Kick-off: low jack-up AGV

Several electronics assembly plants want to move part stands between stores and line without forklifts. We will build a low driverless carrier that runs beneath a stand, jacks it clear of the floor and carries it away.

**The customer's stands and floor**
- Underside 310 mm above the floor, 700 mm clear between the legs. Two locating holes, 40 mm across and 266 mm apart, lie on the centreline. The lifting stroke is 60 mm, as on the customer's other trucks, and the feet must rise at least 20 mm.
- Payload 500 kg, its centre up to 100 mm from the stand's middle in any direction.
- Smooth indoor floor with joints that step up to 5 mm. Dry, 5 to 40 °C. The vehicle must not hold a static charge.
- Floor codes give position, and a wireless fleet manager gives orders.
- Chargers have two sprung contacts, 32 mm apart, 156 mm above the floor, standing 80 mm out from the charger.

**Performance**
- At most 1,000 mm long; turns on the spot within a 1,200 mm circle.
- At least 0.9 m/s laden. Raises or lowers in 5 s or less.
- Three hours' work between charges.
- At most 180 kg, for the service hoists. A dead vehicle must be movable by hand.

**Safety**
- ISO 3691-4. It must see people ahead and stop, and the lift must not trap fingers.

**Business**
- 300 a year. Factory cost under €9,000 with bought parts; tooling under €50,000.
- We are a mid-sized handling-equipment maker with our own machining, cutting, welding and coating. Regular suppliers offer castings, forgings, stampings, extrusions, mouldings, formed plastics, printed parts, circuit boards, drives and hydraulics.

Please come back with a layout, the load cases behind it, and an honest list of what still needs testing.

---

### What stand and floor ask for

I put the deck at 276 mm, with 22 mm locating cones on it. The tips, at 298, pass 12 mm under the stand. The 60 mm stroke spends 34 mm reaching the stand and lifts it 26 mm.

I allow 140 kg for the vehicle, so laden it weighs 640 kg, or 6.28 kN. The lift raises payload plus about 34 kg of deck: 534 kg, 5.24 kN. With the load 100 mm off centre, the worst cases are about:

- 2.7 kN on one corner of the lift
- 3.5 kN on one rear suspension pivot
- 3.0 kN on the front suspension pivot

### Turning on the spot and keeping grip

| Choice | Option | Result |
|---|---|---|
| Steering | Steered drive at one end, fixed wheels near the other | Pivots about the fixed wheels; 800 mm of vehicle ahead of them sweeps over 1,600 mm. Out |
| | **Two drive wheels at mid-length** | Sweeps 998 mm |
| Wheel contact | Rigid frame on six supports | A floor step can unload a drive wheel. Out |
| | Drive wheels pressed down by constant springs | Can press no harder than the empty weight, 1.37 kN; at friction 0.55 that pushes 0.76 kN, too little for a step. Out |
| | **Rockers and a pivoted beam** | Wheel load grows with payload |
| Lift | Four screw jacks | Each must carry the 2.7 kN corner, and they need synchronising. Out on cost |
| | Hydraulic cylinder | Pump, valves and oil near electronics. Out |
| | **One crank and a linkage** | One motor; dead centres hold the load |

Each side rocker joins a drive wheel to a rear caster. The front casters share a beam. The frame therefore rests on three pivots: one 305 mm ahead of the drive axle, two 135 mm behind it and 193 mm to each side. The drive wheels carry about 43% of the weight.

Each wheel has a 1.27 N m servo motor and a 25:1 planetary reducer, giving about 30 N m continuously and 60 at peak. Rolling at 2% resistance and accelerating at 0.3 m/s² takes 318 N × 85 mm / 2 = 14 N m. At 3,000 rpm the 170 mm wheels run at 1.07 m/s. The worst wheel load at rest, 2.1 kN, is within the reducer's 3 kN output bearings. A step's blow isn't in that and must be worked out.

Steps are the hard case. A 70 mm caster needs √(35² − 30²)/30 = 0.60 of its load to climb 5 mm. With a centred payload the front pair carries 1.93 kN and needs 1.16 kN of push. I estimate 1.3 kN with load transfer, or 55 N m a wheel. That takes friction of 0.54, barely under the 0.55 assumed. With the payload 100 mm forward it needs 1.83 kN, or 78 N m, which the drives cannot give from rest, and grip ends below 1.1 kN. In reverse, with the payload 100 mm aft, the rear casters carry 2.42 kN and need 1.45 kN, or 62 N m: just too much as well. Casters of 100 mm would still need 1.47 kN with the load forward, and 30 mm more height puts the beam into the scanner shelf. I keep the small ones for now. The miss stays open: unless the buyer agrees to a run-up, pivots and casters must be laid out anew. Meanwhile the controller takes joints forward and at 0.3 m/s or more when laden: raising 3.04 kN by 5 mm takes 15 J, and 640 kg at 0.3 m/s brings 29 J. Halted against one, it first backs off 0.2 m, which at 0.3 m/s² gives √(2 × 0.3 × 0.2) = 0.35 m/s. The rows of wheels stand at least 305 mm apart, so none drops back over the step. The jolt to load and casters has to be tested.

### One motor for four corners

Two cross shafts, 318 mm apart, have 60 mm levers joined by tie rods. Four links raise the carrier under the deck. A crank of 30 mm throw swings the levers through 60° and stops in line with its rod at both ends, so the brake holds almost nothing.

Peak crank torque is 5.24 kN × 30 mm = 157 N m, about 160 with the rod's angle. The same servo motor on a 200:1 cycloidal reducer gives about 200 N m at 80% efficiency; the reducer is rated at 245. Using one motor type three times also helps cost. At 15 rpm the half turn takes 2 s.

The links set height but not side position. Two 25 mm posts do that. One runs in a short round sleeve; the other has a bronze slot that holds it lengthwise and leaves 2.1 mm each way sideways, so weld spread does not bind the deck.

### Keeping fingers out

A fixed collar, a loose sleeve and the deck's housing telescope. At full stroke the sleeve laps its neighbours by about 10 mm. The housing comes down to 5 mm over the cover, just above a switching strip, and the last 20 mm go at 10 mm/s. The light bars sit high on the housing, close under the deck, and stop 27 mm above the cover: the 25 mm usually kept free for a finger, and 2 mm for weld spread and settling. Set 10 mm lower, they would leave only 17 mm. Two traps are still unguarded: the 34 mm gap between deck and stand, which closes as the deck rises, and the stand's feet, which come down 26 mm. They need sensing or a fenced lifting place.

### Seeing and stopping

The safety scanner hangs in the nose and looks through an 11 mm slot, 72 mm above the floor, over 150°. I estimate that the wheel brakes alone stop the laden vehicle in 0.62 m; the field reaches 1 m.

There is no scanner behind. Rubber edges guard both ends and the flanks, and the controller allows only 0.04 m/s astern and at the corners in a turn. The corners may go faster only on floor codes marked as clear. The stand's legs, at least 700 mm apart, move outside the edges; they need sensing of their own, once the buyer gives the stand's outer size. With short arms alone, the edges would leave 452 mm of each flank bare. So each bumper has one long arm, which runs past a drive wheel and meets the other bumper's short arm. Beside the wheel its rail narrows from 18 to 12 mm to clear the shell's arch, and it is screwed to the frame on both sides of the wheel. How near to these joints the edges still switch has to be tested.

### What 300 a year allows

The tooling limit rules out large injection moulds and favours cut plate.

| Pieces | Material | Process | What it asks |
|---|---|---|---|
| Frame, rockers, beam, carrier | S355, 6.35 to 19 mm | Laser, weld | Seats machined after welding |
| Levers, links, tie rods | S355 | Laser, ream | Flat outlines |
| Cross tubes, pivot hubs | S355 tube | Turn, weld, bore | Round seats |
| Axles, rocker pins | Hardened shafting | Face, mill | Constant diameter |
| Wheel hubs, treads | C45, TPU | Turn, mould on | Crown under the tread |
| Deck housing, covers, battery case | Sheet steel | Laser, brake or roll | Open sections |
| Shell, skirt | ABS | Pressure form, rout | Draft; split at the crease |
| Recessed pods | PA12 | Powder print | Bonded flange |
| Post slot | Phosphor bronze | Mill | Solid block |

Motors, reducers, casters, bearings, scanners, cells and most controls are bought; the I/O and LED boards are our own.

### Power and moving cables

Sixteen 3.2 V, 20 Ah cells give 1.02 kWh. At an assumed 200 W average, 80% of that lasts 4.1 h. A rear breaker cuts the pack's supply to everything beyond it. Motor cables have slack for the rockers. Spring contacts feed the deck's lights, so the deck lifts off unwired. A conductive strap earths the frame, which the polyurethane treads insulate.

### Building it and getting back in

1. Weld and machine the frame; fit rocker pins, drivers and power parts.
2. Pin lift unit and linkage together in a jig, lower them as one, and push the two axles through.
3. Fit beam, rockers with drives, bumpers, scanners, battery, tray and carrier.
4. Lower the shell, then top cover, finger guard and deck.

With deck, cover and battery retainer off, the battery lifts out. With carrier and tray off too, the lift motor draws back into a window of the side plate and tips out. A drive wheel comes off sideways once the shell and the bumper that runs past it are off.

### Check against the brief

| Target | Verdict |
|---|---|
| Stand fit, 60 mm stroke, 20 mm lift | Met: 590 mm wide, 12 mm under the stand, 60 mm stroke, 26 mm lift before sag, which must be worked out |
| 500 kg, 100 mm off centre | Stable at rest: the nearest edge of the support triangle is 122 mm from the middle. Strength isn't shown: rockers, beam, levers and welds must be calculated for shock and fatigue. Braking with a tall load may lean the frame onto its steel stops; to be calculated once the buyer gives the load's height, then tested |
| 5 mm steps | To be tested with a centred load. **Missed from rest with the load 100 mm forward, and narrowly in reverse with it 100 mm aft**; still open |
| Length, turning circle | Met: 900 mm, 998 mm |
| Speed | Met: 1.07 m/s forward; astern only 0.04 m/s |
| Lift time | Met: 2 s up, about 3.5 s down |
| Three hours | To be tested; 4.1 h estimated |
| 180 kg | 140 kg estimated; to be weighed |
| Charger | Met: pads at 156 mm, 32 mm apart, 49 mm behind the bumper's face |
| Static | To be tested |
| Floor codes, fleet manager | To be tested; a camera looks down between the drive wheels, and a wireless client takes the orders |
| 5 to 40 °C | To be tested; the servo drivers shed their heat into a frame plate |
| Moved when dead | A 24 V socket releases the wheel brakes; push force to be tested |
| ISO 3691-4, fingers | Open: the stand's gap, feet and legs are unguarded. The rest is to be tested, with the stopping distance and the joints between the edges on the flanks. Weak spot: 20 s for a guarded quarter turn |
| Cost, tooling | Not costed; to be priced before release. One lift motor, a common motor type, cut plate and formed covers serve them |

Laden work across 5 mm joints waits until the run at them has been tested.

design.py (build123d, millimetres) builds the pieces and their assembly, and ends with product, the parts list, where each made piece names the folder of its shop programs. Its other words: bodies: what moves as one, the first standing still; joins: how the copies of a body hold; joints: a tree, each at 0 in the pose drawn; stops: copies that meet at the end of a range; loops: pins that close a linkage; couples: gears, screws, belts and cables; followers: pushed along until they touch; rolls: how it runs on the floor; cables: drawn only; order: each copy with the way it comes from, and how far; show: about six seconds of the product at work; along: threaded on before the wire is fixed; carries: the load of its use; yearly: how many are made in a year; spec: the ratings, loads, sizes and flows of such a product; drives: what moves each axis; tools: tool points with their payload; unit: two parts of one bought reducer or screw. Part 1 of 5:

FILE: design.py
"""Low jack-up AGV for 500 kg: two drive wheels on side rockers, four casters, and a deck raised 60 mm by a crank and linkage.

The push buttons are at -x, the front; the left side is -y. The origin is on the floor between the drive wheels.
"""
from math import atan, atan2, cos, degrees, radians, sin, sqrt, tan

from build123d import *


# ---------------------------------------------------------------- stock and fits
T1, T2, T3, T5, T6, T8, T10, T13, T19 = 1.52, 1.9, 3.04, 4.76, 6.35, 7.94, 9.53, 12.7, 19.05
CLEAR = {3: 3.4, 4: 4.5, 5: 5.5, 6: 6.6, 8: 9, 10: 11}
PITCH = {3: 0.5, 4: 0.7, 5: 0.8, 6: 1, 8: 1.25, 10: 1.5, 12: 1.5, 19: 1, 22: 1}
BEND_R = {T1: 1.5, T2: 2, T3: 3.5}  # inside radius on the brake
CSK = 2.24  # ISO 10642 head over thread
CLINCH_D = 5.4  # hole for an M4 clinch nut
LEAD = 0.5  # lead-in chamfer
PLAY = 0.3  # end play at pivots, and the gap round printed pieces
FLOAT = 1.2  # end play, each way, between welded plates
PRESS, THIN_PRESS = 0.06, 0.04  # interference of pressed bushes and pins; less on those with a 1 mm wall
RUN = 0.06  # running clearance that a bush keeps once it is pressed in; it is drawn with its free bore
SIDES = (-1, 1)


def grid(dx, dy, x=0, y=0):
    return [(x + i * dx, y + j * dy) for i in SIDES for j in SIDES]


def polar(r, angle, centre=(0, 0)):
    return centre[0] + r * cos(radians(angle)), centre[1] + r * sin(radians(angle))


def ring(pcd, count, start=0, centre=(0, 0)):
    return [polar(pcd / 2, start + 360 * k / count, centre) for k in range(count)]


# ---------------------------------------------------------------- shell, skirt and top cover
SHELL_L, SHELL_W, SHELL_R, WALL = 836, 542, 72, 3
HEM_Z, CREASE_Z, TOP_Z, DRAFT, TUCK, TOP_R = 37, 77, 210, 3, 12, 7
ARCH_R, ARCH_Z, ARCH_H, ARCH_BEVEL, ARCH_FOOT_R, ARCH_CREST_R = 100, 92, 6, 6, 7, 5
OPEN_L, OPEN_W, OPEN_R, BAY_X, BAY_Y = 704, 436, 30, 385, 131  # service opening, with a bay that lets the battery out
OVAL_W, OVAL_H, OVAL_Y, OVAL_Z, OVAL_DEPTH, OVAL_SLOPE, OVAL_BLEND, BUTTON_PITCH = 63, 94, 135, 155, 10, 42, 2.5, 31
EYE_W, EYE_H, EYE_R, EYE_Z, EYE_DEPTH, CAMERA_RISE = 70, 72, 10, 126, 17, 3
NOTCH_TOP, NOTCH_FOOT, NOTCH_Z, NOTCH_R, NOTCH_X, NOTCH_BEVEL_X = 92, 72, 177, 6, -384, -410.5
STOP_X, STOP_Z, STOP_TILT, STOP_T = -399, 192, 40, 5
SLOT_Z, SLOT_X, TAB_NOTCH_Z, TAB_GAP = 66, -357, 55, 10
STRAP_H, STRAP_L, STRAP_X, GLUE_LINE = 40, 150, 230, 0.1
PANEL_Z, PANEL_WINDOW, PANEL_DEPTH, PANEL_X, PANEL_PITCH = 156, (110, 64, 10), 8, 400, 136  # the three recesses of the rear face
PANEL_YS = SERVICE_Y, CHARGE_Y, REAR_STOP_Y = -PANEL_PITCH, 0, PANEL_PITCH
CHARGE_W, CHARGE_H, CHARGE_PITCH, CHARGE_SEAT = 90, 44, 74, 10
BREAKER_Y, BREAKER_POLE, BREAKER_H, BREAKER_BACK, BREAKER_PITCH, RELEASE_Y = -153, 19, 44, 42, 62, -104
BREAKER_W = 3 * BREAKER_POLE
BUTTON_HOLE, STOP_HOLE = 19.2, 22.3  # panel holes for 19 mm buttons and IEC 60947-5-1 22 mm operators
COVER_L, COVER_W, COVER_R = 812, 518, 60
COVER_SCREWS = grid(368, 155) + grid(160, 230)
SHELL_POSTS = grid(235, 234)
COLLAR_L, COLLAR_W, COLLAR_H, COLLAR_R = 364, 414, 52, 53
SCREEN_OFF, SCREEN_H, SCREEN_LAG, LIP_X, LIP_W, LIP_Y = 3, 45, 23, 45, 16, 191  # the finger guard round the collar, and the lips that it hangs by
HEM_SWITCH_OFF, HEM_SWITCH_W, HEM_SWITCH_H, HEM_OUTLET_X, HEM_OUTLET_D = 1.5, 8, 3.5, -20, 6
PLINTH_X, PLINTH_L, PLINTH_W, SCANNER_X = -267, 90, 250, -262
SCANNER_D, SCANNER_H, STUD_Y, STUD_D, STUD_H, ANTENNA_Y, ANTENNA_D = 56, 21, 43, 16, 20, 80, 44
SCANNER_W, SCANNER_BODY, SCANNER_SCREWS, SHELF_Z, SHELF_Y = 80, 46, grid(10, 28, -12), 150, 52
LOW_AT, LOW_H, LOW_HEAD_X, LOW_HEAD_D, LOW_SCREWS, LOW_PLUG_HOLE = (-358, -78), 90, -9, 52, grid(28, 28), 24  # the safety scanner behind the front's slot
COVER_TOP = TOP_Z + T2
PLINTH_TOP, SHELF_TOP, COLLAR_TOP, SCAN_Z = COVER_TOP + T8, SHELF_Z + T6, COVER_TOP + COLLAR_H, (SLOT_Z + CREASE_Z) / 2
HEM_OUTLET = (HEM_OUTLET_X, -(COLLAR_W + HEM_SWITCH_W) / 2 - HEM_SWITCH_OFF)

# ---------------------------------------------------------------- deck
DECK_L, DECK_W, DECK_R, DECK_TOP = 830, 530, 70, 276
DECK_SCREWS, DECK_HOLE_X, DECK_HOLE_D = grid(158, 164), 216, 5
CONE_X, CONE_D, CONE_FOOT, CONE_H, CONE_SPIGOT = 133, 31, 38, 22, 14
KEY_PIN, KEY_PIN_L, KEY_PIN_PROUD, KEY_HOLE, KEY_HOLE_DEPTH = (162, 0), 12, 2.2, 6.5, 2.6  # the deck goes on one way only
CONTACT_X, CONTACT_Y, CONTACT_W, CONTACT_D, CONTACT_PAD_T, CONTACT_SCREWS = 84, 194, 20, 14, 4, [(s * 6, -19) for s in SIDES]  # the light bars' contacts
HOUSING_L, HOUSING_W, HOUSING_Z, WINDOW_W, WINDOW_Z = 380, 430, 217, 200, 229
LIGHT_D, LIGHT_WALL, LIGHT_LIT, LIGHT_X, LIGHT_Z, LIGHT_OFF, GROMMET_X, GROMMET_HOLE = 24, 1.5, 260, 8, 252.5, 15, 171, 12
CAP_D, CAP_L, CAP_SOCKET, CAP_SCREW, LED_W, LED_GRIP, PCB = 27, 19, 6, 12, 18, 2.7, 1.6
CAP_FLARE, CAP_BEVEL, LED_SLOT, LED_OFF = 70, 1.5, (19, 2.4), 2.6
DECK_Z = DECK_TOP - T6
HOUSING_H = DECK_Z - HOUSING_Z
LED_L, LED_FLOOR, CAP_BORE = LIGHT_LIT + 2 * (CAP_SOCKET + LED_GRIP), CAP_SOCKET + LED_GRIP + PLAY, LIGHT_D + PLAY
LIGHT_L = LIGHT_LIT + 2 * CAP_SOCKET - 1  # the tube has room to grow when warm
CAP_FOOT = 2 * (CAP_D / 2 - LIGHT_OFF * cos(radians(CAP_FLARE))) / sin(radians(CAP_FLARE))

# ---------------------------------------------------------------- bumpers
BUMPER_L, BUMPER_W, BUMPER_R, BUMPER_ENDS, EDGE_D, EDGE_GRIP = 884, 574, 96, (226, -224), 16, 5  # the rear bumper's short arm is on the left, its long one on the right
RAIL_IN_L, RAIL_IN_W, RAIL_IN_R = 830, 532, 72
RAIL_WAY = (216, 544, 4)  # room for the shell's arch inside the long arm
TAB_Y, TAB_W, TAB_X, EAR_W, EAR_Y, EAR_ROOT = 112, 44, 383, 40, 278, 256
EARS = [(300, -1), (300, 1), (150, 1), (-150, 1)]  # x and side on the rear rail; the front one is the same piece, turned round
ALL_EARS = [(e * x, e * s) for e in SIDES for x, s in EARS]
TAB_SCREWS = [(390, s * TAB_Y + k * 12) for s in SIDES for k in SIDES]
EAR_SCREWS = [(x + k * 10, s * 271) for x, s in EARS for k in SIDES]

# ---------------------------------------------------------------- wheels and suspension
WHEEL_D, WHEEL_W, WHEEL_Y, RIM_D, RIM_BORE, TREAD_R = 170, 40, 234, 136, 122, 3
WEB_Z, WEB_T, WHEEL_PILOT, WHEEL_PCD, CROWN_D, CROWN_W = 4, 8, 30, 44, 155, 30
CASTER_X, CASTER_Y, CASTER_D, CASTER_HUB, CASTER_W, CASTER_GAP, TRAIL = 325, 180, 70, 38, 16, 7, 20
CASTER_H, CASTER_PLATE, CASTER_HOLES, WELL_D = 95, (100, 85), grid(40, 30), 132  # the usual castor plate, with holes at 80 x 60
# The rockers' pivots lie at the axle's height and nearer the drive wheels, which thus carry 43% of the weight and lose little of it as they pull.
# Laden, a 5 mm step under both front casters takes 1.3 kN of push from drive wheels that then carry 2.4 kN: friction 0.55, and 55 N m each.
PIVOT, ROCKER_Y, ROCKER_BOSS, ROCKER_KEEL = (135, WHEEL_D / 2), 193, 52, 34
# Degrees of swing to the rubber buffer, and to the steel stop behind it. A 5 mm step asks 0.8 of the beam and 1.2 of a rocker.
# The rated load has its centre within 100 of the deck's middle, where the frame stands on its three pivots alone. Further off it leans onto a steel stop,
# by 1.5 degrees sideways or 2 aft at most, and stands on that until the load is 260 to one side, which is the deck's edge.
BEAM_SWING, NOSE_SWING, HEEL_SWING = (1, 1.5), (1.5, 2), (3, 4)
NOSE_TOE_X, HEEL_TOE_X, TOE_W, PIVOT_LUG_Y, PIVOT_LUG_R = -91, 247, 14, 128, 22
SHAFT_D, BUSH_D, BUSH_L, BUSH_FLANGE, BUSH_LIP, TUBE_D, TUBE_BORE, HUB_L = 25, 28, 15, 35, 1.5, 42, 26, 41
BEAM_Z, BEAM_NECK, BEAM_STOP_Y, NOSE_STOP_X, HEEL_STOP_X, BUFFER_D, BUFFER_H = 108, 36, 75, -70, 225, 20, 25
KEEPER_DEPTH, KEEPER_W, KEEPER_PITCH, WASHER_D = 3, 22, 32, 36
AXLE_Z, BEAM_X = WHEEL_D / 2, TRAIL - CASTER_X  # under way, the front casters' wheels trail under the beam
PAD_TOP = CASTER_H + T13
SHAFT_SEAT, BUSH_SEAT = SHAFT_D + 0.03, BUSH_L + 1
TUBE_HOLE = TUBE_D + 0.2

# ---------------------------------------------------------------- frame
BASE_L, BASE_W, BASE_R, BASE_Z = 800, 506, 54, 40
SIDE_Y, FRONT_X, REAR_X, BULKHEAD_X, RIB_Y, RIB_Z, CROSS_Z, SHOULDER_Z, HORN_Z = 158, -257, 186, 375.5, 105.5, 76, 118, 162, 231.5
GUARD_H, GUARD_NOTCH, GUARD_END, REST_X, FILTER = 38, 13, 328, 50, (62, 12, 3)
GUARD_SILL, GUARD_WINDOW = 19, (-172, 72)  # the safety scanner sees 150 degrees through it: at the bumper's face, 30 beyond each side
MOTOR_WINDOW, MOTOR_WINDOW_Z = (72, 98, 10), 111
FLOOR = BASE_Z + T6
SIDE_OUT = SIDE_Y + T13
LUG_GAP, PIVOT_END = HUB_L / 2 + BUSH_LIP + FLOAT, ROCKER_Y + HUB_L / 2 + BUSH_LIP + PLAY
LUG_XS = [BEAM_X + s * (LUG_GAP + T10 / 2) for s in SIDES]

# ---------------------------------------------------------------- lift
THROW, ROD_L, LEVER_L, LINK_L, LIFT_X, FRONT_SHAFT_X, SHAFT_Z = 30, 98, 60, 140, 159, -215, 130
LIFT_ANGLE, TIE_ANGLE, DRIVE_ANGLE, LEVER_SWING = -30, 60, 25, 60  # the levers with the deck down
DRIVE_Y, LINK_Y, TIE_Y, FORK_GAP = 75, 106, 137, 14
KEYWAY_W, KEYWAY_DEPTH, KEYWAY_PLAY = 6.35, 2.5, 0.2  # along the underside of each cross tube
PIN_D, PIN_HEAD, PIN_GROOVE, EYE_BUSH, EYE_OUT, LINK_OUT, LEVER_HUB = 16, 22, 12, 18, 16, 15, 28
CRANK_Y, CRANK_T, CRANK_D, CRANK_PILOT, CRANK_PCD, CRANK_PIN, BIG_END, NEEDLE_D = 50, 16, 98, 24, 80, 20, 21, 26
COLLAR_T, JOURNAL_L, CRANK_PIN_SHANK = 2, 14, 15
MOUNT_Y, MOUNT_R, MOUNT_BORE, MOUNT_PCD, MOUNT_TAIL_Z, TONGUE_Z, KEY_L = 42, 69, 113, 123, 100, 80, 60
MOUNT_SCREWS, FOOT_SCREWS, FOOT_Z, FOOT_END_Z = [*range(-165, -235, -23)], [-125, -60, 60, 125], 79, 60
GUIDE_X, GUIDE_OFF, GUIDE_W, GUIDE_H, GUIDE_T, GUIDE_TOP, GUIDE_PITCH = -125, 19, 60, 40, 38, 200, 44
SLEEVE_L, GUIDE_PLAY, GUIDE_FLOAT, POST_L, POST_SPIGOT, POST_SEAT = 15, 0.2, 2, 181, 18, 4
CARRIER_L, CARRIER_W, CARRIER_R, CARRIER_WINDOWS = 354, 406, 48, ((216, 260), (292, 150))
DOWEL_FIT, DOWEL_SEAT, NEEDLE_SEAT = 6.03, 5.97, NEEDLE_D - THIN_PRESS
STROKE = 2 * THROW
FORK_W = FORK_GAP + 2 * T6
PIN_GRIP, PIN_TAIL = FORK_W + 0.8, 4  # with room for a welded fork's spread
FRONT_SHAFT = (FRONT_SHAFT_X, SHAFT_Z)
REAR_SHAFT = (FRONT_SHAFT_X + 2 * LIFT_X, SHAFT_Z)
SHAFTS = (FRONT_SHAFT, REAR_SHAFT)
CRANK_ANGLE = DRIVE_ANGLE + LEVER_SWING / 2 - 90  # bottom dead centre
ROD_PIN = polar(LEVER_L, DRIVE_ANGLE, FRONT_SHAFT)
BIG_PIN = polar(ROD_L, CRANK_ANGLE, ROD_PIN)
CRANK_AT = polar(-THROW, CRANK_ANGLE, BIG_PIN)
TIE_PINS = [polar(LEVER_L, TIE_ANGLE, s) for s in SHAFTS]
LOW_PINS = [polar(LEVER_L, LIFT_ANGLE, s) for s in SHAFTS]
LINK_LEAN = -LIFT_X - LOW_PINS[0][0]
TOP_PINS = [(x + LINK_LEAN, z + sqrt(LINK_L**2 - LINK_LEAN**2)) for x, z in LOW_PINS]
CARRIER_Z = DECK_Z - T13
TUBE_L = 2 * (SIDE_Y - BUSH_LIP - FLOAT)
FRONT_AXLE_L, REAR_AXLE_L, BEAM_PIN_L, ROCKER_PIN_L = 2 * (SIDE_OUT + 10), 2 * (SIDE_OUT + 2), 2 * (LUG_GAP + T10 + 10), PIVOT_END - PIVOT_LUG_Y
GUIDE_Y, GUIDE_Z = SIDE_OUT + GUIDE_OFF, GUIDE_TOP - GUIDE_H / 2
GUIDE_SCREWS, GUIDE_DOWELS = grid(GUIDE_PITCH / 2, GUIDE_PITCH / 4), [(s * GUIDE_PITCH / 2, 0) for s in SIDES]
CRANK_SCREWS, LIFT_HOLES = ring(CRANK_PCD, 6, 30), ring(MOUNT_PCD, 12, 15)
MOUNT_HOLES = [(CRANK_AT[0] + x, CRANK_AT[1] + z) for x, z in LIFT_HOLES]
HOOK_Z = COLLAR_TOP - SCREEN_LAG  # where the carrier's hooks meet the finger guard's lips
FOOT_X = CRANK_AT[0] + MOUNT_R - T13

# ---------------------------------------------------------------- drives
MOTOR_W, MOTOR_PILOT, MOTOR_PCD, MOTOR_SHAFT, MOTOR_L, BRAKE_L, ENCODER_L = 60, 50, 70, 14, 70, 32, 22  # 60 mm servo flange
REDUCER_D, REDUCER_FLANGE, REDUCER_PCD, REDUCER_BACK, REDUCER_T, WHEEL_RATIO = 70, 100, 86, 35, 8, 25
LIFT_FLANGE, LIFT_FLANGE_T, LIFT_BACK, LIFT_RATIO = 133, 12, 49, 200  # a size 25 cycloidal unit
MOTOR_HOLES, REDUCER_HOLES, WHEEL_HOLES = ring(MOTOR_PCD, 4, 45), ring(REDUCER_PCD, 8, 22.5), ring(WHEEL_PCD, 8, 22.5)
JACK_HOLES = ring(2 * WHEEL_PCD - 34, 2)
REDUCER_Y = ROCKER_Y - T13 / 2
WHEEL_NOSE = WHEEL_Y + WEB_Z - REDUCER_Y
LIFT_REDUCER_Y = MOUNT_Y - T19
LIFT_NOSE = CRANK_Y - LIFT_REDUCER_Y

# ---------------------------------------------------------------- battery and electrics
CELL_T, CELL_W, CELL_H, CELL_POLES, POLE_H, CELLS_IN_ROW, CELL_Y, BUSBAR_W, FILM = 20, 100, 120, 60, 3, 8, 50.5, 16, 0.5
PACK_X, PACK_L, PACK_W, PACK_TOP, PACK_FLANGE = 285.5, 177, 208, 194, 21
BOX_L, BOX_Y, BOX_Z, BOX_SILL = 150, 170, 124, 178  # the terminal box on the pack's right side, and the cut-down wall between the two
BOX_X = PACK_X - (PACK_L - BOX_L) / 2
CASE_SCREWS, BOX_SCREWS = [(PACK_X + 72 * k, -PACK_W / 2 - 11) for k in (-1, 0, 1)], [(BOX_X + 59 * k, BOX_Y + 11) for k in (-1, 0, 1)]
TERMINAL_XS, TERMINAL_Z, LUG_DEPTH, PLUG_OUT, PLUG_L, CAN_OUT, CAN_L = (222, 286, 328), 174, 18, 29, 26, 14, 20  # CAN, minus and plus
BMS_SIZE, BMS_HOLES, BMS_CBORE, LUG_SLOT_Y = (108, 84, 12), grid(48, 35.5), (8, 6), 58.5
PACK_FUSE, PACK_FUSE_SIZE, FUSE_HOLES = (268, 121), (76, 28, 26), [(s * 28, 0) for s in SIDES]
# The foam pads as sold. The end pads are squeezed by a quarter, and give 5.5 more: the cells' scatter and 2% of swelling.
POLE_THREAD, SIDE_PAD, END_PAD, TOP_PAD = 7, (160, 100, 3), (190, 100, 7), (100, 20, 18)
SEPARATOR, DIVIDER, LINER = (CELL_W - 2, CELL_H, FILM), (162, CELL_H, 2 * FILM), (172, 2 * CELL_W + 1, FILM)
CELL_COVER_T, CHANNEL_W, CHANNEL_H = 12, 19.05, 9
RETAINER_W, RETAINER_TONGUE, RETAINER_PITCH, RETAINER_PAD = 50, 36, 30, (40, 44, 5)
DRIVER_YS, DRIVER_Z, DRIVER_W, DRIVER_H, DRIVER_T, DRIVER_PITCH = (-56, 0, 56), 130, 54, 116, 28, 104
TRAY_X0, TRAY_X1, TRAY_W, TRAY_WING, TRAY_POSTS, SPACER_L = -172, 145, 176, (-115, 100, 116), [(-182, 0), (135, -81), (135, 81)], 150
BOARD_X, BOARD_L, BOARD_W, BOARD_HOLES, STANDOFF_L, STANDOFF_D = 94, 96, 130, grid(43, 60), 10, 4.2
BOARD_PLUGS = {"supply": (38, 40), "drivers": (38, 12), "battery": (38, -14), "left light": (14, -56), "right light": (14, 56), "speaker": (-14, -56),
               "switches": (-14, 56), "charge": (0, -56),
               "right buttons": (-38, 42), "computer": (-38, 14), "relay": (-38, -14), "left buttons": (-38, -42)}
TRAY_WAY, SIDE_WAY, WAY_D = (-70, 76), (-201, 80), 20  # cable ways
COMPUTER_AT, COMPUTER_L, COMPUTER_W, COMPUTER_H, COMPUTER_SCREWS = (-117, -24), 104, 80, 36, grid(24, 47)
COMPUTER_PORTS = {"front camera": -27, "scanner": -9, "radio": 9, "floor camera": 27, "board": 45}
SAFETY_X, SAFETY_SIZE, SAFETY_SCREWS = -8, (97, 115, 45), grid(38, 64)
RADIO_AT, RADIO_SIZE, RADIO_SCREWS = (-10, 94), (70, 36, 42), [(s * 41, 0) for s in SIDES]
# The floor camera looks down the turning centre, between the wheels' encoders, and sees 63 all round it.
FLOOR_CAMERA_W, FLOOR_HOLE, BRACKET_H, BRACKET_LEG, BRACKET_FOOT, BRACKET_SCREWS = 46, 48, 53, 32, 66, grid(7, 14, 52)
CONTACTOR_AT, PRECHARGE_AT, CONVERTER_AT, UNIT_PITCH = (85, -98), (85, -58), (82, 112), 64
RELAY_AT, RELAY_SIZE, RELAY_HOLES, RELAY_STUDS = (232, -140), (36, 40, 30), [(s * 24, 0) for s in SIDES], grid(9, 12)
SPEAKER_AT, SPEAKER_SCREWS = (-190, -212), grid(23, 23)
DRAG_AT, DRAG_W, DRAG_T, DRAG_SLOPE, DRAG_R = (-365, 66), 20, 3, 45, 12  # the static strap trails between the front casters, beside the floor codes
SWITCH_X, SWITCH_ZS, SWITCH_FOOT, SWITCH_H, SWITCH_W = -160, (80, 128), 34, 100, 28
TRAY_Z = FLOOR + SPACER_L
BOSS_H = TOP_Z - WALL - TRAY_Z
LID_TOP = PACK_TOP + T1
RETAINER_Z = LID_TOP + 3.3  # its pads are squeezed by a third
CELL_PITCH, CELL_Z = CELL_T + FILM, FLOOR + T1 + FILM
STACK_L, CELL_TOP = CELLS_IN_ROW * CELL_PITCH - FILM, CELL_Z + CELL_H
CELL_XS = [PACK_X + (k - (CELLS_IN_ROW - 1) / 2) * CELL_PITCH for k in range(CELLS_IN_ROW)]
POLE_Z, PAD_Z, POLE_Y = CELL_TOP + POLE_H, CELL_Z + CELL_H / 2, CELL_Y - CELL_POLES / 2
CHANNEL_YS = [s * y for s in SIDES for y in (POLE_Y, CELL_Y, POLE_Y + CELL_POLES)]  # over the poles, and over the cells' vents
SWITCH_FACE, SWITCH_L = GUIDE_X - SHAFT_D / 2 - 2, 45
SWITCH_HOLES = [(-23, s * 7) for s in SIDES]

# ---------------------------------------------------------------- holes that are drilled and tapped, by thread
BASE_BUFFERS = [(x, s * y) for x, y in ((NOSE_STOP_X, ROCKER_Y), (HEEL_STOP_X, ROCKER_Y), (BEAM_X, BEAM_STOP_Y)) for s in SIDES]
UNIT_SCREWS = [*((x + s * UNIT_PITCH / 2, y) for x, y in (CONTACTOR_AT, PRECHARGE_AT, CONVERTER_AT) for s in SIDES),
               *((RELAY_AT[0] + x, RELAY_AT[1] + y) for x, y in RELAY_HOLES)]
BASE_TAPS = {6: [*BASE_BUFFERS, DRAG_AT],
             5: [*SHELL_POSTS, *TRAY_POSTS, *((e * x, e * y) for e in SIDES for x, y in TAB_SCREWS + EAR_SCREWS)],
             4: [*UNIT_SCREWS, *BRACKET_SCREWS, *((SPEAKER_AT[0] + x, SPEAKER_AT[1] + y) for x, y in SPEAKER_SCREWS),
                 *((SWITCH_X + x, GUIDE_Y + y) for x, y in SWITCH_HOLES)]}
KEEPER_RISE = SHAFT_D / 2 - KEEPER_DEPTH + 0.1 + KEEPER_W / 2
KEEPER_HOLES = [(s * KEEPER_PITCH / 2, -KEEPER_RISE) for s in SIDES]
SIDE_TAPS = [*((GUIDE_X + x, GUIDE_Z + z) for x, z in GUIDE_SCREWS), *((FRONT_SHAFT_X + x, SHAFT_Z + z) for x, z in KEEPER_HOLES)]
SIDE_DOWELS = [(GUIDE_X + x, GUIDE_Z + z) for x, z in GUIDE_DOWELS]
LUG_TAPS = [(y, BEAM_Z + z) for y, z in KEEPER_HOLES]
DRIVER_SCREWS = [(y, DRIVER_Z + s * DRIVER_PITCH / 2) for y in DRIVER_YS for s in SIDES]
CHARGE_SCREWS = [(s * CHARGE_PITCH / 2, PANEL_Z) for s in SIDES]
BREAKER_SCREWS = [(BREAKER_Y, PANEL_Z + s * BREAKER_PITCH / 2) for s in SIDES]
HORN_SCREWS = [(FRONT_X + T10 / 2, s * SHELF_Y) for s in SIDES]
SHELF_SCREWS = [*HORN_SCREWS, (LUG_XS[0], 0)]
TOP_TAPS, LOW_TAPS = [(SCANNER_X + x, y) for x, y in SCANNER_SCREWS], [(LOW_AT[0] + x, LOW_AT[1] + y) for x, y in LOW_SCREWS]
CONTACT_TAPS = [(s * (CONTACT_X + x), s * (CONTACT_Y + y)) for s in SIDES for x, y in CONTACT_SCREWS]
TRAY_NUTS = [(at[0] + x, at[1] + y) for at, screws in ((COMPUTER_AT, COMPUTER_SCREWS), ((SAFETY_X, 0), SAFETY_SCREWS), (RADIO_AT, RADIO_SCREWS)) for x, y in screws]
TRAY_STANDOFFS = [(BOARD_X + x, y) for x, y in BOARD_HOLES]
GUIDE_POSTS = [(GUIDE_X, s * GUIDE_Y) for s in SIDES]
TAP_DEPTH = {3: 6, 5: 12, 6: 14, 8: 18, 10: 18}  # full thread in blind holes; the drill goes three pitches further


# ---------------------------------------------------------------- sketching aids
def outline(points, radius=0):
    """A polygon with rounded corners; a third number on a point is its own radius."""
    with BuildSketch(mode=Mode.PRIVATE) as sketch:
        with BuildLine():
            Polyline(*(p[:2] for p in points), close=True)
        make_face()
        for p in points:
            if r := (p[2] if len(p) > 2 else radius):
                fillet(sketch.vertices().sort_by_distance((*p[:2], 0))[0], r)
    face = sketch.face()
    return face if face.normal_at().Z > 0 else -face


def both_sides(half):
    """The points of an outline that is symmetric about x = 0."""
    return [*half, *((-p[0], *p[1:]) for p in reversed(half))]


def lobes(r1, r2, length):
    """Two circles, length apart along x, joined by their tangents."""
    angle = 90 - degrees(atan2(r1 - r2, sqrt(length**2 - (r1 - r2) ** 2)))
    a, b = polar(r1, angle), polar(r2, angle, (length, 0))
    with BuildSketch(mode=Mode.PRIVATE) as sketch:
        with BuildLine():
            ThreePointArc(a, (-r1, 0), (a[0], -a[1]))
            Line((a[0], -a[1]), (b[0], -b[1]))
            ThreePointArc((b[0], -b[1]), (length + r2, 0), b)
            Line(b, a)
        make_face()
    return sketch.face()


def strip(path, t, r):
    """The section of a sheet bent at right angles, about its middle line; r is the inside radius."""
    ways = [(Vector(b) - Vector(a)).normalized() for a, b in zip(path, path[1:])]
    edges = {1: [], -1: []}
    for k, p in enumerate(path):
        near = ways[max(k - 1, 0):k + 1]
        left = sum((Vector(-w.Y, w.X) for w in near), Vector()) * (t / 2)
        turn = near[0].cross(near[-1]).Z
        for side, edge in edges.items():
            q = Vector(p) + left * side
            edge.append((q.X, q.Y, 0 if abs(turn) < 0.5 else r if turn * side > 0 else r + t))
    return outline(edges[-1] + edges[1][::-1])


def circles(d, points):
    with BuildSketch(mode=Mode.PRIVATE) as sketch:
        with Locations(*points):
            Circle(d / 2)
    return sketch.sketch


def turned(profile):
    """A solid of revolution about z from points (radius, z)."""
    with BuildPart(mode=Mode.PRIVATE) as part:
        with BuildSketch(Plane.XZ):
            add(outline(profile))
        revolve(axis=Axis.Z)
    return part.part


def tapped(d, depth, at, way):
    """The room of a blind tapped hole: thread, run-out at the core size, and the drill's point."""
    core, end = (d - PITCH[d]) / 2, depth + 3 * PITCH[d]
    return facing(at, way) * turned([(0, 0), (d / 2, 0), (d / 2, depth), (core, depth), (core, end), (0, end + 0.6 * core)])


def seats(d, points, t):
    """The rooms of reamed holes through a plate, with a lead-in on each face."""
    seat = turned([(0, 0), (d / 2 + LEAD, 0), (d / 2, LEAD), (d / 2, t - LEAD), (d / 2 + LEAD, t), (0, t)])
    return [Pos(x, y) * seat for x, y in points]


def facing(at, way, x_dir=None):
    """The place whose z axis points along way."""
    return Location(Plane(origin=at, x_dir=x_dir or ((0, 1, 0) if abs(way[0]) > 0.9 else (1, 0, 0)), z_dir=way))


def lengthwise(y, t=0, at=(0, 0), angle=0):
    """The place of a plate drawn in (x, z), with its middle plane at y."""
    return facing((at[0], y + t / 2, at[1]), (0, -1, 0)) * Rot(0, 0, angle)


def crosswise(x):
    """The place of a plate drawn in (y, z), which starts at x."""
    return facing((x, 0, 0), (1, 0, 0))


def on_front(y, z, depth=0):
    """A place on the shell's leaning front face, with z outward."""
    return facing((-SHELL_L / 2, y, CREASE_Z), (-cos(radians(DRAFT)), 0, sin(radians(DRAFT))), (0, -1, 0)) * Pos(0, (z - CREASE_Z) / cos(radians(DRAFT)), -depth)


def on_rear(y, depth=0):
    """A place on the rear face, at the height of its recesses."""
    return Rot(0, 0, 180) * on_front(-y, PANEL_Z, depth)


STOP_PANEL = facing((STOP_X, 0, STOP_Z), (-cos(radians(STOP_TILT)), 0, sin(radians(STOP_TILT))), (0, -1, 0))
NOTCH = both_sides([(NOTCH_FOOT / 2, NOTCH_Z, NOTCH_R), (NOTCH_TOP / 2, TOP_Z), (NOTCH_TOP / 2, TOP_Z + 20)])
OPENING = [(x, s * y, r) for s in SIDES for x, y, r in
           [(BAY_X, BAY_Y, 8), (OPEN_L / 2, BAY_Y, 8), (OPEN_L / 2, OPEN_W / 2, OPEN_R), (-OPEN_L / 2, OPEN_W / 2, OPEN_R)][::s]]
EYE = both_sides([(EYE_W / 2 - 10, EYE_Z - EYE_H / 2), (EYE_W / 2, EYE_Z - EYE_H / 2 + 10), (EYE_W / 2, EYE_Z + EYE_H / 2)])


# ---------------------------------------------------------------- shell
def arch_half_width(inset):
    return ARCH_R - inset * tan(atan(ARCH_H / ARCH_BEVEL) / 2)


def blend_arches(body, inset, lean):
    """Rounds foot and crest of both arches; lean is that of the wall, outward with height."""
    for proud, r in ((0, ARCH_FOOT_R + inset), (ARCH_H, ARCH_CREST_R - inset)):
        low, high = body.part.bounding_box().min.Z, min(body.part.bounding_box().max.Z, ARCH_Z + ARCH_R + 1)
        middles = [(e, e @ 0.5) for e in body.edges()]
        fillet([e for e, p in middles if abs(p.X) < ARCH_R + 1 and low + 0.1 < p.Z < high - 0.1
                and abs(abs(p.Y) - (SHELL_W / 2 + (p.Z - CREASE_Z) * lean + proud - inset)) < 0.3], r)


def shell_body(inset=0, below=0):
    """The solid under the shell's skin; with inset, the room inside it."""
    grow = below * tan(radians(DRAFT)) - inset
    with BuildPart(mode=Mode.PRIVATE) as body:
        with BuildSketch(Plane.XY.offset(CREASE_Z - below)):
            RectangleRounded(SHELL_L + 2 * grow, SHELL_W + 2 * grow, SHELL_R + grow)
        extrude(amount=TOP_Z - inset - CREASE_Z + below, taper=DRAFT)
        fillet(body.edges().group_by(Axis.Z)[-1], TOP_R - inset)
        for side in SIDES:
            with BuildSketch(Plane((0, side * (SHELL_W / 2 - inset), CREASE_Z), (-side, 0, 0), (0, side * cos(radians(DRAFT)), sin(radians(DRAFT))))):
                with Locations((0, ARCH_Z - CREASE_Z - ARCH_R / 2)):
                    SlotCenterToCenter(ARCH_R, 2 * arch_half_width(inset), rotation=90)
            extrude(amount=ARCH_H, taper=degrees(atan(ARCH_BEVEL / ARCH_H)))
        split(bisect_by=Plane.XY.offset(CREASE_Z - below))
        blend_arches(body, inset, -tan(radians(DRAFT)))
    return body.part


def make_shell():
    with BuildPart() as shell:
        add(shell_body())
        add(shell_body(WALL, below=5), mode=Mode.SUBTRACT)
        with BuildSketch(Plane.XY.offset(TOP_Z)):
            add(outline(OPENING))
            add(circles(CLEAR[10], SHELL_POSTS))
            add(circles(CLEAR[5], COVER_SCREWS))
        extrude(amount=-2 * WALL, mode=Mode.SUBTRACT)
        with BuildSketch(Plane.YZ.offset(-SHELL_L / 2)):  # windows for the pods
            with Locations(*((s * OVAL_Y, OVAL_Z) for s in SIDES)):
                SlotOverall(OVAL_H, OVAL_W, rotation=90)
            add(outline(EYE, EYE_R))
        extrude(amount=14, mode=Mode.SUBTRACT)
        with BuildSketch(Plane.YZ.offset(NOTCH_X)):
            add(outline(NOTCH))
        extrude(amount=-40, mode=Mode.SUBTRACT)
        for out in (0, 4):  # bevel round the notch
            with BuildSketch(Plane.YZ.offset(NOTCH_BEVEL_X - out)):
                add(outline(NOTCH))
                offset(amount=out, kind=Kind.INTERSECTION)
        loft(ruled=True, mode=Mode.SUBTRACT)
        with BuildSketch(Plane.YZ.offset(SHELL_L / 2)):  # windows for the rear pods
            with Locations(*((y, PANEL_Z) for y in PANEL_YS)):
                RectangleRounded(*PANEL_WINDOW)
        extrude(amount=-14, mode=Mode.SUBTRACT)
    return shell.part


def skirt_body(inset=0, past=0):
    """The solid inside the skirt's skin; past runs it on above the crease and below the hem."""
    lean, high = TUCK / (CREASE_Z - HEM_Z), CREASE_Z - HEM_Z + 2 * past
    grow, half = past * lean - inset * sqrt(1 + lean**2), arch_half_width(inset)
    with BuildPart(mode=Mode.PRIVATE) as body:
        with BuildSketch(Plane.XY.offset(HEM_Z - past)):
            RectangleRounded(SHELL_L + 2 * (grow - high * lean), SHELL_W + 2 * (grow - high * lean), SHELL_R + grow - high * lean)
        with BuildSketch(Plane.XY.offset(CREASE_Z + past)):
            RectangleRounded(SHELL_L + 2 * grow, SHELL_W + 2 * grow, SHELL_R + grow)
        loft(ruled=True)
        for side in SIDES:
            y = SHELL_W / 2 + grow
            with BuildSketch(Plane.XY.offset(CREASE_Z + past)):
                add(outline(both_sides([(half, side * (y - 5)), (half, side * y), (half - ARCH_BEVEL, side * (y + ARCH_H))])))
            extrude(amount=high * sqrt(1 + lean**2), dir=(0, -side * lean, -1))
        blend_arches(body, inset, lean)
    return body.part


def make_skirt():  # it tucks under, so it is formed apart and bonded to the shell at the crease
    with BuildPart() as skirt:
        add(skirt_body())
        add(skirt_body(WALL, past=2), mode=Mode.SUBTRACT)
        with Locations((SLOT_X, 0, SLOT_Z)):  # the slot round the front, through which the safety scanner looks
            Box(SHELL_R + 10, SHELL_W + 10, 20, align=(Align.MAX, Align.CENTER, Align.MIN), mode=Mode.SUBTRACT)
        with BuildSketch(Plane.XY.offset(TAB_NOTCH_Z)):  # notches for the bumpers' tabs and ears
            with Locations(*grid(SHELL_L / 2, TAB_Y)):
                Rectangle(50, TAB_W + TAB_GAP)
            with Locations(*((x, s * SHELL_W / 2) for x, s in ALL_EARS)):
                Rectangle(EAR_W + TAB_GAP, 50)
        extrude(amount=-30, mode=Mode.SUBTRACT)
    return skirt.part


SKIRT_LEAN = degrees(atan(TUCK / (CREASE_Z - HEM_Z)))
STRAP_BEND = DRAFT + SKIRT_LEAN


def make_seam_strap():
    """A bent strip of the shell's own sheet. It laps the crease from inside, and so lines the skirt up with the shell."""
    tip = polar(STRAP_H / 2, 180 - STRAP_BEND)
    with BuildPart() as strap:
        with BuildSketch(Plane.YZ):
            add(outline([(0, 0, 2 * WALL), (STRAP_H / 2, 0), (STRAP_H / 2, WALL), (WALL * tan(radians(STRAP_BEND / 2)), WALL, WALL), polar(WALL, 90 - STRAP_BEND, tip), tip]))
        extrude(amount=STRAP_L / 2, both=True)
    return strap.part


def rear_pod():
    """A shallow dish whose back stays behind the hem's line, so that the shell lifts off past what stands in it."""
    w, h, r = PANEL_WINDOW
    with BuildPart(mode=Mode.PRIVATE) as pod:
        with BuildSketch():
            RectangleRounded(w - 2 * PLAY, h - 2 * PLAY, r)
        extrude(amount=-PANEL_DEPTH - WALL)
        with BuildSketch(Plane.XY.offset(-WALL)):  # gluing flange
            RectangleRounded(w + 14, h + 14, r)
        extrude(amount=-2.5)
        for z, less in ((0, 4), (-PANEL_DEPTH, 12)):
            with BuildSketch(Plane.XY.offset(z)):
                RectangleRounded(w - less, h - less, r - less / 2)
        loft(mode=Mode.SUBTRACT)
    return pod.part


def make_charge_pod():
    with BuildPart() as pod:
        add(rear_pod())
        with BuildSketch():
            RectangleRounded(CHARGE_W, CHARGE_H, 6)
        extrude(amount=-PANEL_DEPTH - WALL, mode=Mode.SUBTRACT)
    return pod.part


def make_service_pod():
    with BuildPart() as pod:
        add(rear_pod())
        with BuildSketch():
            with Locations((BREAKER_Y - SERVICE_Y, 0)):
                RectangleRounded(BREAKER_W - 4, BREAKER_H - 4, 3)
            add(circles(BUTTON_HOLE, [(RELEASE_Y - SERVICE_Y, 0)]))
        extrude(amount=-PANEL_DEPTH - WALL, mode=Mode.SUBTRACT)
    return pod.part


def make_rear_stop_pod():
    with BuildPart() as pod:
        add(rear_pod())
        Hole(STOP_HOLE / 2)
    return pod.part


def make_oval_pod():  # the front's recesses would lock on the forming tool, so they are bonded in
    with BuildPart() as pod:
        with BuildSketch():
            SlotOverall(OVAL_H - 2 * PLAY, OVAL_W - 2 * PLAY, rotation=90)
        extrude(amount=-WALL)
        with BuildSketch(Plane.XY.offset(-WALL)):  # gluing flange
            SlotOverall(OVAL_H + 4, OVAL_W + 16, rotation=90)
        extrude(amount=-2.5)
        with BuildSketch(Plane.XY.offset(-OVAL_DEPTH - WALL)):
            SlotOverall(OVAL_H - 14, OVAL_W - 14, rotation=90)
        with BuildSketch(Plane.XY.offset(-WALL - 2.5)):
            SlotOverall(OVAL_H, OVAL_W, rotation=90)
        loft()
        inset = OVAL_DEPTH * tan(radians(OVAL_SLOPE))
        for z, less in ((0, 3), (-OVAL_DEPTH, 3 + 2 * inset)):
            with BuildSketch(Plane.XY.offset(z)):
                SlotOverall(OVAL_H - less, OVAL_W - less, rotation=90)
        loft(mode=Mode.SUBTRACT)
        fillet(pod.faces().sort_by(Axis.Z)[-1].inner_wires()[0].edges(), OVAL_BLEND)
        with Locations(*((0, s * BUTTON_PITCH / 2) for s in SIDES)):
            Hole(BUTTON_HOLE / 2)
    return pod.part


def make_camera_pod():
    window = Pos(0, -EYE_Z) * outline(EYE, EYE_R)
    with BuildPart() as pod:
        with BuildSketch():
            add(window)
            offset(amount=-PLAY)
        extrude(amount=-EYE_DEPTH - WALL)
        with BuildSketch(Plane.XY.offset(-WALL)):  # gluing flange
            RectangleRounded(EYE_W + 16, EYE_H + 5, EYE_R)
        extrude(amount=-2.5)
        for z, less in ((0, 1.3), (-2.5, 3.8), (-EYE_DEPTH, 6)):
            with BuildSketch(Plane.XY.offset(z)):
                add(window)
                offset(amount=-less)
        loft(ruled=True, mode=Mode.SUBTRACT)
        with Locations((0, CAMERA_RISE)):
            Hole(STOP_HOLE / 2)
    return pod.part


def make_stop_pod():
    """A wedge behind the notch, with the stop button's slanted panel."""
    wall_x = lambda z: -SHELL_L / 2 + WALL + (z - CREASE_Z) * tan(radians(DRAFT))
    panel_x = lambda z, behind=0: STOP_X + (z - STOP_Z) * tan(radians(STOP_TILT)) + behind / cos(radians(STOP_TILT))
    top, foot = TOP_Z - WALL, NOTCH_Z - 6
    with BuildPart() as pod:
        with BuildSketch(Plane.XZ):
            add(outline([(wall_x(foot), foot), (wall_x(foot) + 3, foot), (wall_x(foot) + 3, NOTCH_Z - 3), (panel_x(NOTCH_Z, STOP_T), NOTCH_Z),
                         (panel_x(top - 3, STOP_T), top - 3), (NOTCH_X + 10, top - 3), (NOTCH_X + 10, top), (wall_x(top) + 3, top), (wall_x(top - 3), top - 3)]))
        extrude(amount=NOTCH_TOP / 2 + 6, both=True)
        with BuildPart(mode=Mode.SUBTRACT):
            with BuildSketch(Plane.YZ.offset(NOTCH_X)):
                add(outline(NOTCH))
            extrude(amount=-40)
            split(bisect_by=Plane(STOP_PANEL))
        with Locations(STOP_PANEL):
            Hole(STOP_HOLE / 2, 2 * STOP_T)
    return pod.part


def make_shell_boss():
    with BuildPart() as boss:
        Cylinder(11, BOSS_H, align=(Align.CENTER, Align.CENTER, Align.MIN))
        with Locations((0, 0, BOSS_H)):
            CounterBoreHole(CLEAR[5] / 2, CLEAR[10] / 2, BOSS_H - 5)
    return boss.part


def make_cover_boss():
    with BuildPart() as boss:
        Cylinder(10, 9, align=(Align.CENTER, Align.CENTER, Align.MAX))
        Hole(2.5)  # for an M4 heat-set insert
    return boss.part


STUDS, ANTENNAS = ([(SCANNER_X, s * y) for s in SIDES] for y in (STUD_Y, ANTENNA_Y))
PLINTH_HOLES = [(CLEAR[5], STUDS), (BUTTON_HOLE, ANTENNAS), (SCANNER_D + 4, [(SCANNER_X, 0)])]  # the scanner stands on the frame, and touches no cover


def make_top_cover():
    with BuildPart() as cover:
        with BuildSketch():
            RectangleRounded(COVER_L, COVER_W, COVER_R)
            RectangleRounded(COLLAR_L - 2 * T1, COLLAR_W - 2 * T1, COLLAR_R - T1, mode=Mode.SUBTRACT)
            with Locations((NOTCH_X - 20, 0)):
                RectangleRounded(40, NOTCH_TOP, 2, mode=Mode.SUBTRACT)
            for d, points in [(CLEAR[4], COVER_SCREWS), (HEM_OUTLET_D + PLAY, [HEM_OUTLET]), *PLINTH_HOLES]:
                add(circles(d, points), mode=Mode.SUBTRACT)
        extrude(amount=T2)
    return cover.part


def half_ring(off):
    """The middle line of a sheet that runs round one side of the lift, off outside the collar."""
    x, z = (COLLAR_L - T1) / 2 + off, COLLAR_W / 2 + off
    return [(-x, z), (-x, T1 / 2), (x, T1 / 2), (x, z)]


COLLAR_PATH, SCREEN_PATH = half_ring(0), half_ring(SCREEN_OFF)
COLLAR_BEND, SCREEN_BEND = COLLAR_R - T1, COLLAR_R + SCREEN_OFF - T1
LIP_PATH = [(T1 / 2, SCREEN_H - 5), (T1 / 2, SCREEN_H + BEND_R[T1] + T1 / 2), (COLLAR_W / 2 + SCREEN_OFF - LIP_Y, SCREEN_H + BEND_R[T1] + T1 / 2)]


def make_collar():
    """Half of the fixed wall round the linkage. Its round corners leave the light bars' leads a way up inside the housing."""
    with BuildPart() as collar:
        with BuildSketch(Plane.XZ):
            add(strip(COLLAR_PATH, T1, COLLAR_BEND))
        extrude(amount=-COLLAR_H)
    return collar.part


def make_finger_guard():
    """Half of the sleeve that telescopes between collar and housing, and blanks the housing's window. It hangs by its lips on the collar until the carrier's
    hooks take it up; at full stroke it laps collar and lintel by 10, so no slot opens. It comes down by its own weight and stops no lower than the housing's
    hem, so a finger under it trips the hem switch before the deck can reach the lips."""
    with BuildPart() as guard:
        with BuildSketch(Plane.XZ):
            add(strip(SCREEN_PATH, T1, SCREEN_BEND))
        extrude(amount=-SCREEN_H)
        for s in SIDES:  # lips
            with BuildSketch(Plane.ZY.offset(s * LIP_X)):
                add(strip(LIP_PATH, T1, BEND_R[T1]))
            extrude(amount=LIP_W / 2, both=True)
    return guard.part


def make_hem_switch():
    """A frame of switching strip on the top cover, under the housing's hem and the finger guard. Its lead leaves downward through a rubber outlet."""
    length, width = COLLAR_L + 2 * HEM_SWITCH_OFF, COLLAR_W + 2 * HEM_SWITCH_OFF
    with BuildPart() as switch:
        with BuildSketch():
            RectangleRounded(length + 2 * HEM_SWITCH_W, width + 2 * HEM_SWITCH_W, HEM_SWITCH_W + 1)
            RectangleRounded(length, width, 1, mode=Mode.SUBTRACT)
        extrude(amount=HEM_SWITCH_H)
        fillet(switch.edges().group_by(Axis.Z)[-1], HEM_SWITCH_H / 2)
        with Locations(HEM_OUTLET):
            Cylinder(HEM_OUTLET_D / 2, 2 * T2, align=(Align.CENTER, Align.CENTER, Align.MAX))
    return switch.part


def make_scanner_shelf():
    """It lies on the front plate's horns and on the front beam lug. The navigation scanner stands on it, and the safety scanner hangs under its nose."""
    (x, y), w, aft, side, lug = LOW_AT, SCANNER_W / 2, HORN_SCREWS[0][0] + 9, SHELF_Y + 9, LUG_XS[0] - 9
    with BuildPart() as shelf:
        with BuildSketch():
            add(outline([(aft, -side), (aft, side), (SCANNER_X - w, side), (lug, 12), (lug, y + w), (x - w, y + w), (x - w, y - w), (x + w, y - w)], 6))
            with Locations((LUG_XS[1], 0)):  # clear of the rear beam lug
                RectangleRounded(T10 + 5, 30, 2, mode=Mode.SUBTRACT)
            add(circles(LOW_PLUG_HOLE, [LOW_AT]), mode=Mode.SUBTRACT)
            add(circles(CLEAR[5], SHELF_SCREWS + TOP_TAPS + LOW_TAPS), mode=Mode.SUBTRACT)
        extrude(amount=T6)
    return shelf.part


def make_plinth():
    with BuildPart() as plinth:
        with BuildSketch():
            with Locations((PLINTH_X, 0)):
                RectangleRounded(PLINTH_L, PLINTH_W, 2)
            for d, points in PLINTH_HOLES:
                add(circles(d, points), mode=Mode.SUBTRACT)
        extrude(amount=T8)
    return plinth.part


def make_guard_stud():
    with BuildPart() as stud:
        Cylinder(STUD_D / 2, STUD_H, align=(Align.CENTER, Align.CENTER, Align.MIN))
        chamfer(stud.edges().filter_by(GeomType.CIRCLE), LEAD)
        add(tapped(5, TAP_DEPTH[5], (0, 0, 0), (0, 0, 1)), mode=Mode.SUBTRACT)
    return stud.part


# ---------------------------------------------------------------- deck
def make_deck():
    with BuildPart() as deck:
        with BuildSketch():
            RectangleRounded(DECK_L, DECK_W, DECK_R)
            add(circles(CONE_SPIGOT + 0.2, [(s * CONE_X, 0) for s in SIDES]), mode=Mode.SUBTRACT)
            add(circles(DECK_HOLE_D, [(s * DECK_HOLE_X, 0) for s in SIDES]), mode=Mode.SUBTRACT)
        extrude(amount=T6)
        with Locations(*((x, y, T6) for x, y in DECK_SCREWS)):
            CounterSinkHole(CLEAR[8] / 2, CSK * 8 / 2, counter_sink_angle=90)
        with Locations(KEY_PIN):  # blind hole for the carrier's pin
            add(turned([(0, 0), (KEY_HOLE / 2, 0), (KEY_HOLE / 2, KEY_HOLE_DEPTH), (0, KEY_HOLE_DEPTH + 0.3 * KEY_HOLE)]), mode=Mode.SUBTRACT)
    return deck.part


CONE_PROFILE = [(CONE_SPIGOT / 2 - LEAD, -6), (CONE_SPIGOT / 2, LEAD - 6), (CONE_SPIGOT / 2, 0), (CONE_FOOT / 2, 0), (CONE_FOOT / 2, 1.5),
                (CONE_D / 2, 1.5 + (CONE_FOOT - CONE_D) / 2), (1, CONE_H)]  # nowhere flatter than 45 degrees, so a rack slides home

def make_cone():
    with BuildPart() as cone:
        add(turned([(0, -6), *CONE_PROFILE, (0, CONE_H)]))
        add(tapped(6, TAP_DEPTH[6], (0, 0, -6), (0, 0, 1)), mode=Mode.SUBTRACT)
    return cone.part


HOUSING_PATH = [(s * (HOUSING_L - T3) / 2, z) for s, z in ((-1, (HOUSING_W - WINDOW_W) / 2), (-1, T3 / 2), (1, T3 / 2), (1, (HOUSING_W - WINDOW_W) / 2))]
LIGHT_SCREWS = [(-LIGHT_X + s * (LIGHT_LIT / 2 + CAP_SCREW), LIGHT_Z - HOUSING_Z) for s in SIDES]


def make_housing_side():
    """Its hem comes down to 5 mm over the top cover, right over the hem switch."""
    with BuildPart() as side:
        with BuildSketch(Plane.XZ):
            add(strip(HOUSING_PATH, T3, BEND_R[T3]))
        extrude(amount=-HOUSING_H)
        with BuildSketch():
            add(circles(GROMMET_HOLE, [(GROMMET_X, LIGHT_Z - HOUSING_Z)]))
        extrude(amount=T3, mode=Mode.SUBTRACT)
        with Locations(*((x, y, T3) for x, y in LIGHT_SCREWS)):
            CounterSinkHole(CLEAR[3] / 2, CSK * 3 / 2, counter_sink_angle=90)
    return side.part


def housing_end(foot):
    with BuildPart() as end:
        with BuildSketch():
            add(outline(both_sides([(WINDOW_W / 2, foot), (WINDOW_W / 2, DECK_Z)])))
        extrude(amount=T3)
    return end.part


def make_housing_front():
    return housing_end(WINDOW_Z)


def make_housing_back():
    return housing_end(HOUSING_Z)


def make_light_tube():
    with BuildPart() as tube:
        with BuildSketch():
            Circle(LIGHT_D / 2)
            Circle(LIGHT_D / 2 - LIGHT_WALL, mode=Mode.SUBTRACT)
        extrude(amount=LIGHT_L / 2, both=True)
    return tube.part


def cap_outline(grow=0):
    """Round, with a flat foot toward -y."""
    r, foot, w = CAP_D / 2 + grow, LIGHT_OFF + grow, CAP_FOOT / 2 + grow * tan(radians(CAP_FLARE / 2))
    x, y = polar(r, CAP_FLARE - 90)
    with BuildSketch(mode=Mode.PRIVATE) as sketch:
        with BuildLine():
            ThreePointArc((x, y), (0, r), (-x, y))
            Polyline((-x, y), (-w, -foot), (w, -foot), (x, y))
        make_face()
    return sketch.face()


def make_light_cap():
    """Its mouth is at z = 0, and its foot stands on the wall at -y."""
    with BuildPart() as cap:
        extrude(cap_outline(), amount=CAP_L, dir=(0, 0, 1))
        chamfer(cap.edges().group_by(Axis.Z)[-1], CAP_BEVEL)
        Cylinder(CAP_BORE / 2, 2 * CAP_SOCKET, mode=Mode.SUBTRACT)
        with BuildSketch():  # slot for the LED board
            with Locations((0, -LED_OFF)):
                SlotOverall(*LED_SLOT)
        extrude(amount=LED_FLOOR, mode=Mode.SUBTRACT)
        Hole(6)  # M12 x 1.5 for gland or plug
        add(tapped(3, TAP_DEPTH[3], (0, -LIGHT_OFF, CAP_SCREW), (0, 1, 0)), mode=Mode.SUBTRACT)
    return cap.part


def make_led_board():
    with BuildPart() as board:
        Box(LED_L, LED_W, PCB, align=(Align.CENTER, Align.CENTER, Align.MIN))
    return board.part


# ---------------------------------------------------------------- bumpers
def bumper_plan(length, width, r):
    """The rear end of a rounded rectangle, from the bumper's ends on."""
    left, right = BUMPER_ENDS
    return outline([(left, -width / 2), (length / 2, -width / 2, r), (length / 2, width / 2, r), (right, width / 2), (right, 0), (left, 0)])


def make_bumper_rail():
    short = EDGE_D / 2 - EDGE_GRIP
    with BuildPart() as rail:
        with BuildSketch():
            add(bumper_plan(BUMPER_L - 2 * short, BUMPER_W - 2 * short, BUMPER_R - short))
            add(bumper_plan(RAIL_IN_L, RAIL_IN_W, RAIL_IN_R), mode=Mode.SUBTRACT)
            RectangleRounded(*RAIL_WAY, mode=Mode.SUBTRACT)
            for s in SIDES:
                add(outline([(TAB_X, s * TAB_Y - TAB_W / 2, 4), (RAIL_IN_L / 2 + 5, s * TAB_Y - TAB_W / 2), (RAIL_IN_L / 2 + 5, s * TAB_Y + TAB_W / 2),
                             (TAB_X, s * TAB_Y + TAB_W / 2, 4)]))
            for x, s in EARS:
                add(outline([(x - EAR_W / 2, s * EAR_ROOT, 4), (x + EAR_W / 2, s * EAR_ROOT, 4), (x + EAR_W / 2, s * EAR_Y), (x - EAR_W / 2, s * EAR_Y)]))
            add(circles(CLEAR[5], TAB_SCREWS + EAR_SCREWS), mode=Mode.SUBTRACT)
        extrude(amount=T6)
    return rail.part


def make_safety_edge():
    """A round switching profile whose groove grips the rail's edge."""
    with BuildPart() as edge:
        with BuildLine() as line:
            FilletPolyline((BUMPER_ENDS[0], -BUMPER_W / 2), (BUMPER_L / 2, -BUMPER_W / 2), (BUMPER_L / 2, BUMPER_W / 2), (BUMPER_ENDS[1], BUMPER_W / 2), radius=BUMPER_R)
        with BuildSketch(Plane.YZ.offset(BUMPER_ENDS[0])):
            with Locations((-BUMPER_W / 2, 0)):
                Circle(EDGE_D / 2)
            with Locations(((EDGE_D - BUMPER_W) / 2 - EDGE_GRIP, 0)):
                Rectangle(EDGE_D, T6, align=(Align.MIN, Align.CENTER), mode=Mode.SUBTRACT)
        sweep(path=line.wire())
    return edge.part


# ---------------------------------------------------------------- frame
def make_base_plate():
    with BuildPart() as base:
        with BuildSketch():
            RectangleRounded(BASE_L, BASE_W, BASE_R)
            with Locations(*((x, s * (EAR_Y - 15)) for x, s in ALL_EARS)):
                RectangleRounded(EAR_W, 30, 4)
            add(circles(WELL_D, grid(CASTER_X, CASTER_Y)), mode=Mode.SUBTRACT)
            for s in SIDES:  # room for reducer, rocker and wheel, as far as the rocker's hard stops
                steps = [(40, SIDE_Y - 18), (40, SIDE_OUT + 3), (58, SIDE_OUT + 3), (58, WHEEL_Y - 27), (90, WHEEL_Y - 27), (90, BASE_W)]
                add(outline([(x, s * y) for x, y in both_sides(steps)], 4), mode=Mode.SUBTRACT)
            with Locations((CRANK_AT[0], MOUNT_Y - T19 / 2)):  # slot for the lift mount's key
                Rectangle(KEY_L + 0.4, T19 + 0.4, mode=Mode.SUBTRACT)
            add(circles(CLEAR[10], [(x, MOUNT_Y - T19 / 2) for x in MOUNT_SCREWS]), mode=Mode.SUBTRACT)
            add(circles(CLEAR[6], [(FOOT_X + T13 / 2, y) for y in FOOT_SCREWS]), mode=Mode.SUBTRACT)
            Circle(FLOOR_HOLE / 2, mode=Mode.SUBTRACT)
            add(circles(8, [SPEAKER_AT, *ring(32, 6, 0, SPEAKER_AT)]), mode=Mode.SUBTRACT)
            for d, points in BASE_TAPS.items():
                add(circles(d, points), mode=Mode.SUBTRACT)
        extrude(amount=T6)
    return base.part


def make_side_plate():
    back = REAR_X + T10
    with BuildPart() as plate:
        with BuildSketch():
            add(outline([(FRONT_X, FLOOR, 0), (-42, FLOOR, 0), (-42, 138), (42, 138), (42, FLOOR, 0), (back, FLOOR, 0), (back, SHOULDER_Z, 0), (80, SHOULDER_Z),
                         (72, HORN_Z), (-72, HORN_Z),
                         (-85, GUIDE_TOP), (-170, GUIDE_TOP), (-195, SHOULDER_Z), (FRONT_X, SHOULDER_Z)], 10))
            with Locations((0, 184)):
                RectangleRounded(84, 42, 14, mode=Mode.SUBTRACT)
            with Locations((CRANK_AT[0], MOTOR_WINDOW_Z)):  # the lift motor draws back into it, off its reducer
                RectangleRounded(*MOTOR_WINDOW, mode=Mode.SUBTRACT)
            add(circles(WAY_D, [SIDE_WAY]), mode=Mode.SUBTRACT)
            add(circles(6, SIDE_TAPS), mode=Mode.SUBTRACT)
            add(circles(DOWEL_SEAT, SIDE_DOWELS), mode=Mode.SUBTRACT)
        extrude(amount=T13)
        add(seats(SHAFT_SEAT, [*SHAFTS, PIVOT], T13), mode=Mode.SUBTRACT)
        for s in SIDES:  # rest pads
            add(tapped(6, TAP_DEPTH[6], (s * REST_X, HORN_Z, T13 / 2), (0, -1, 0)), mode=Mode.SUBTRACT)
        with Locations(facing((REAR_SHAFT[0], SHOULDER_Z, T13 / 2), (0, 1, 0))):  # set screw of the rear axle
            Hole(3, SHOULDER_Z - SHAFT_Z)
    return plate.part


def make_pivot_lug():
    """It stands on the rear plate, and holds the inner end of a rocker pin."""
    with BuildPart() as lug:
        with BuildSketch():
            Circle(PIVOT_LUG_R)
            Rectangle(REAR_X - PIVOT[0], 2 * PIVOT_LUG_R, align=(Align.MIN, Align.CENTER))
        extrude(amount=T13)
        add(seats(SHAFT_SEAT, [(0, 0)], T13), mode=Mode.SUBTRACT)
        with Locations(facing((0, PIVOT_LUG_R, T13 / 2), (0, 1, 0))):  # set screw of the pin
            Hole(3, PIVOT_LUG_R)
    return lug.part
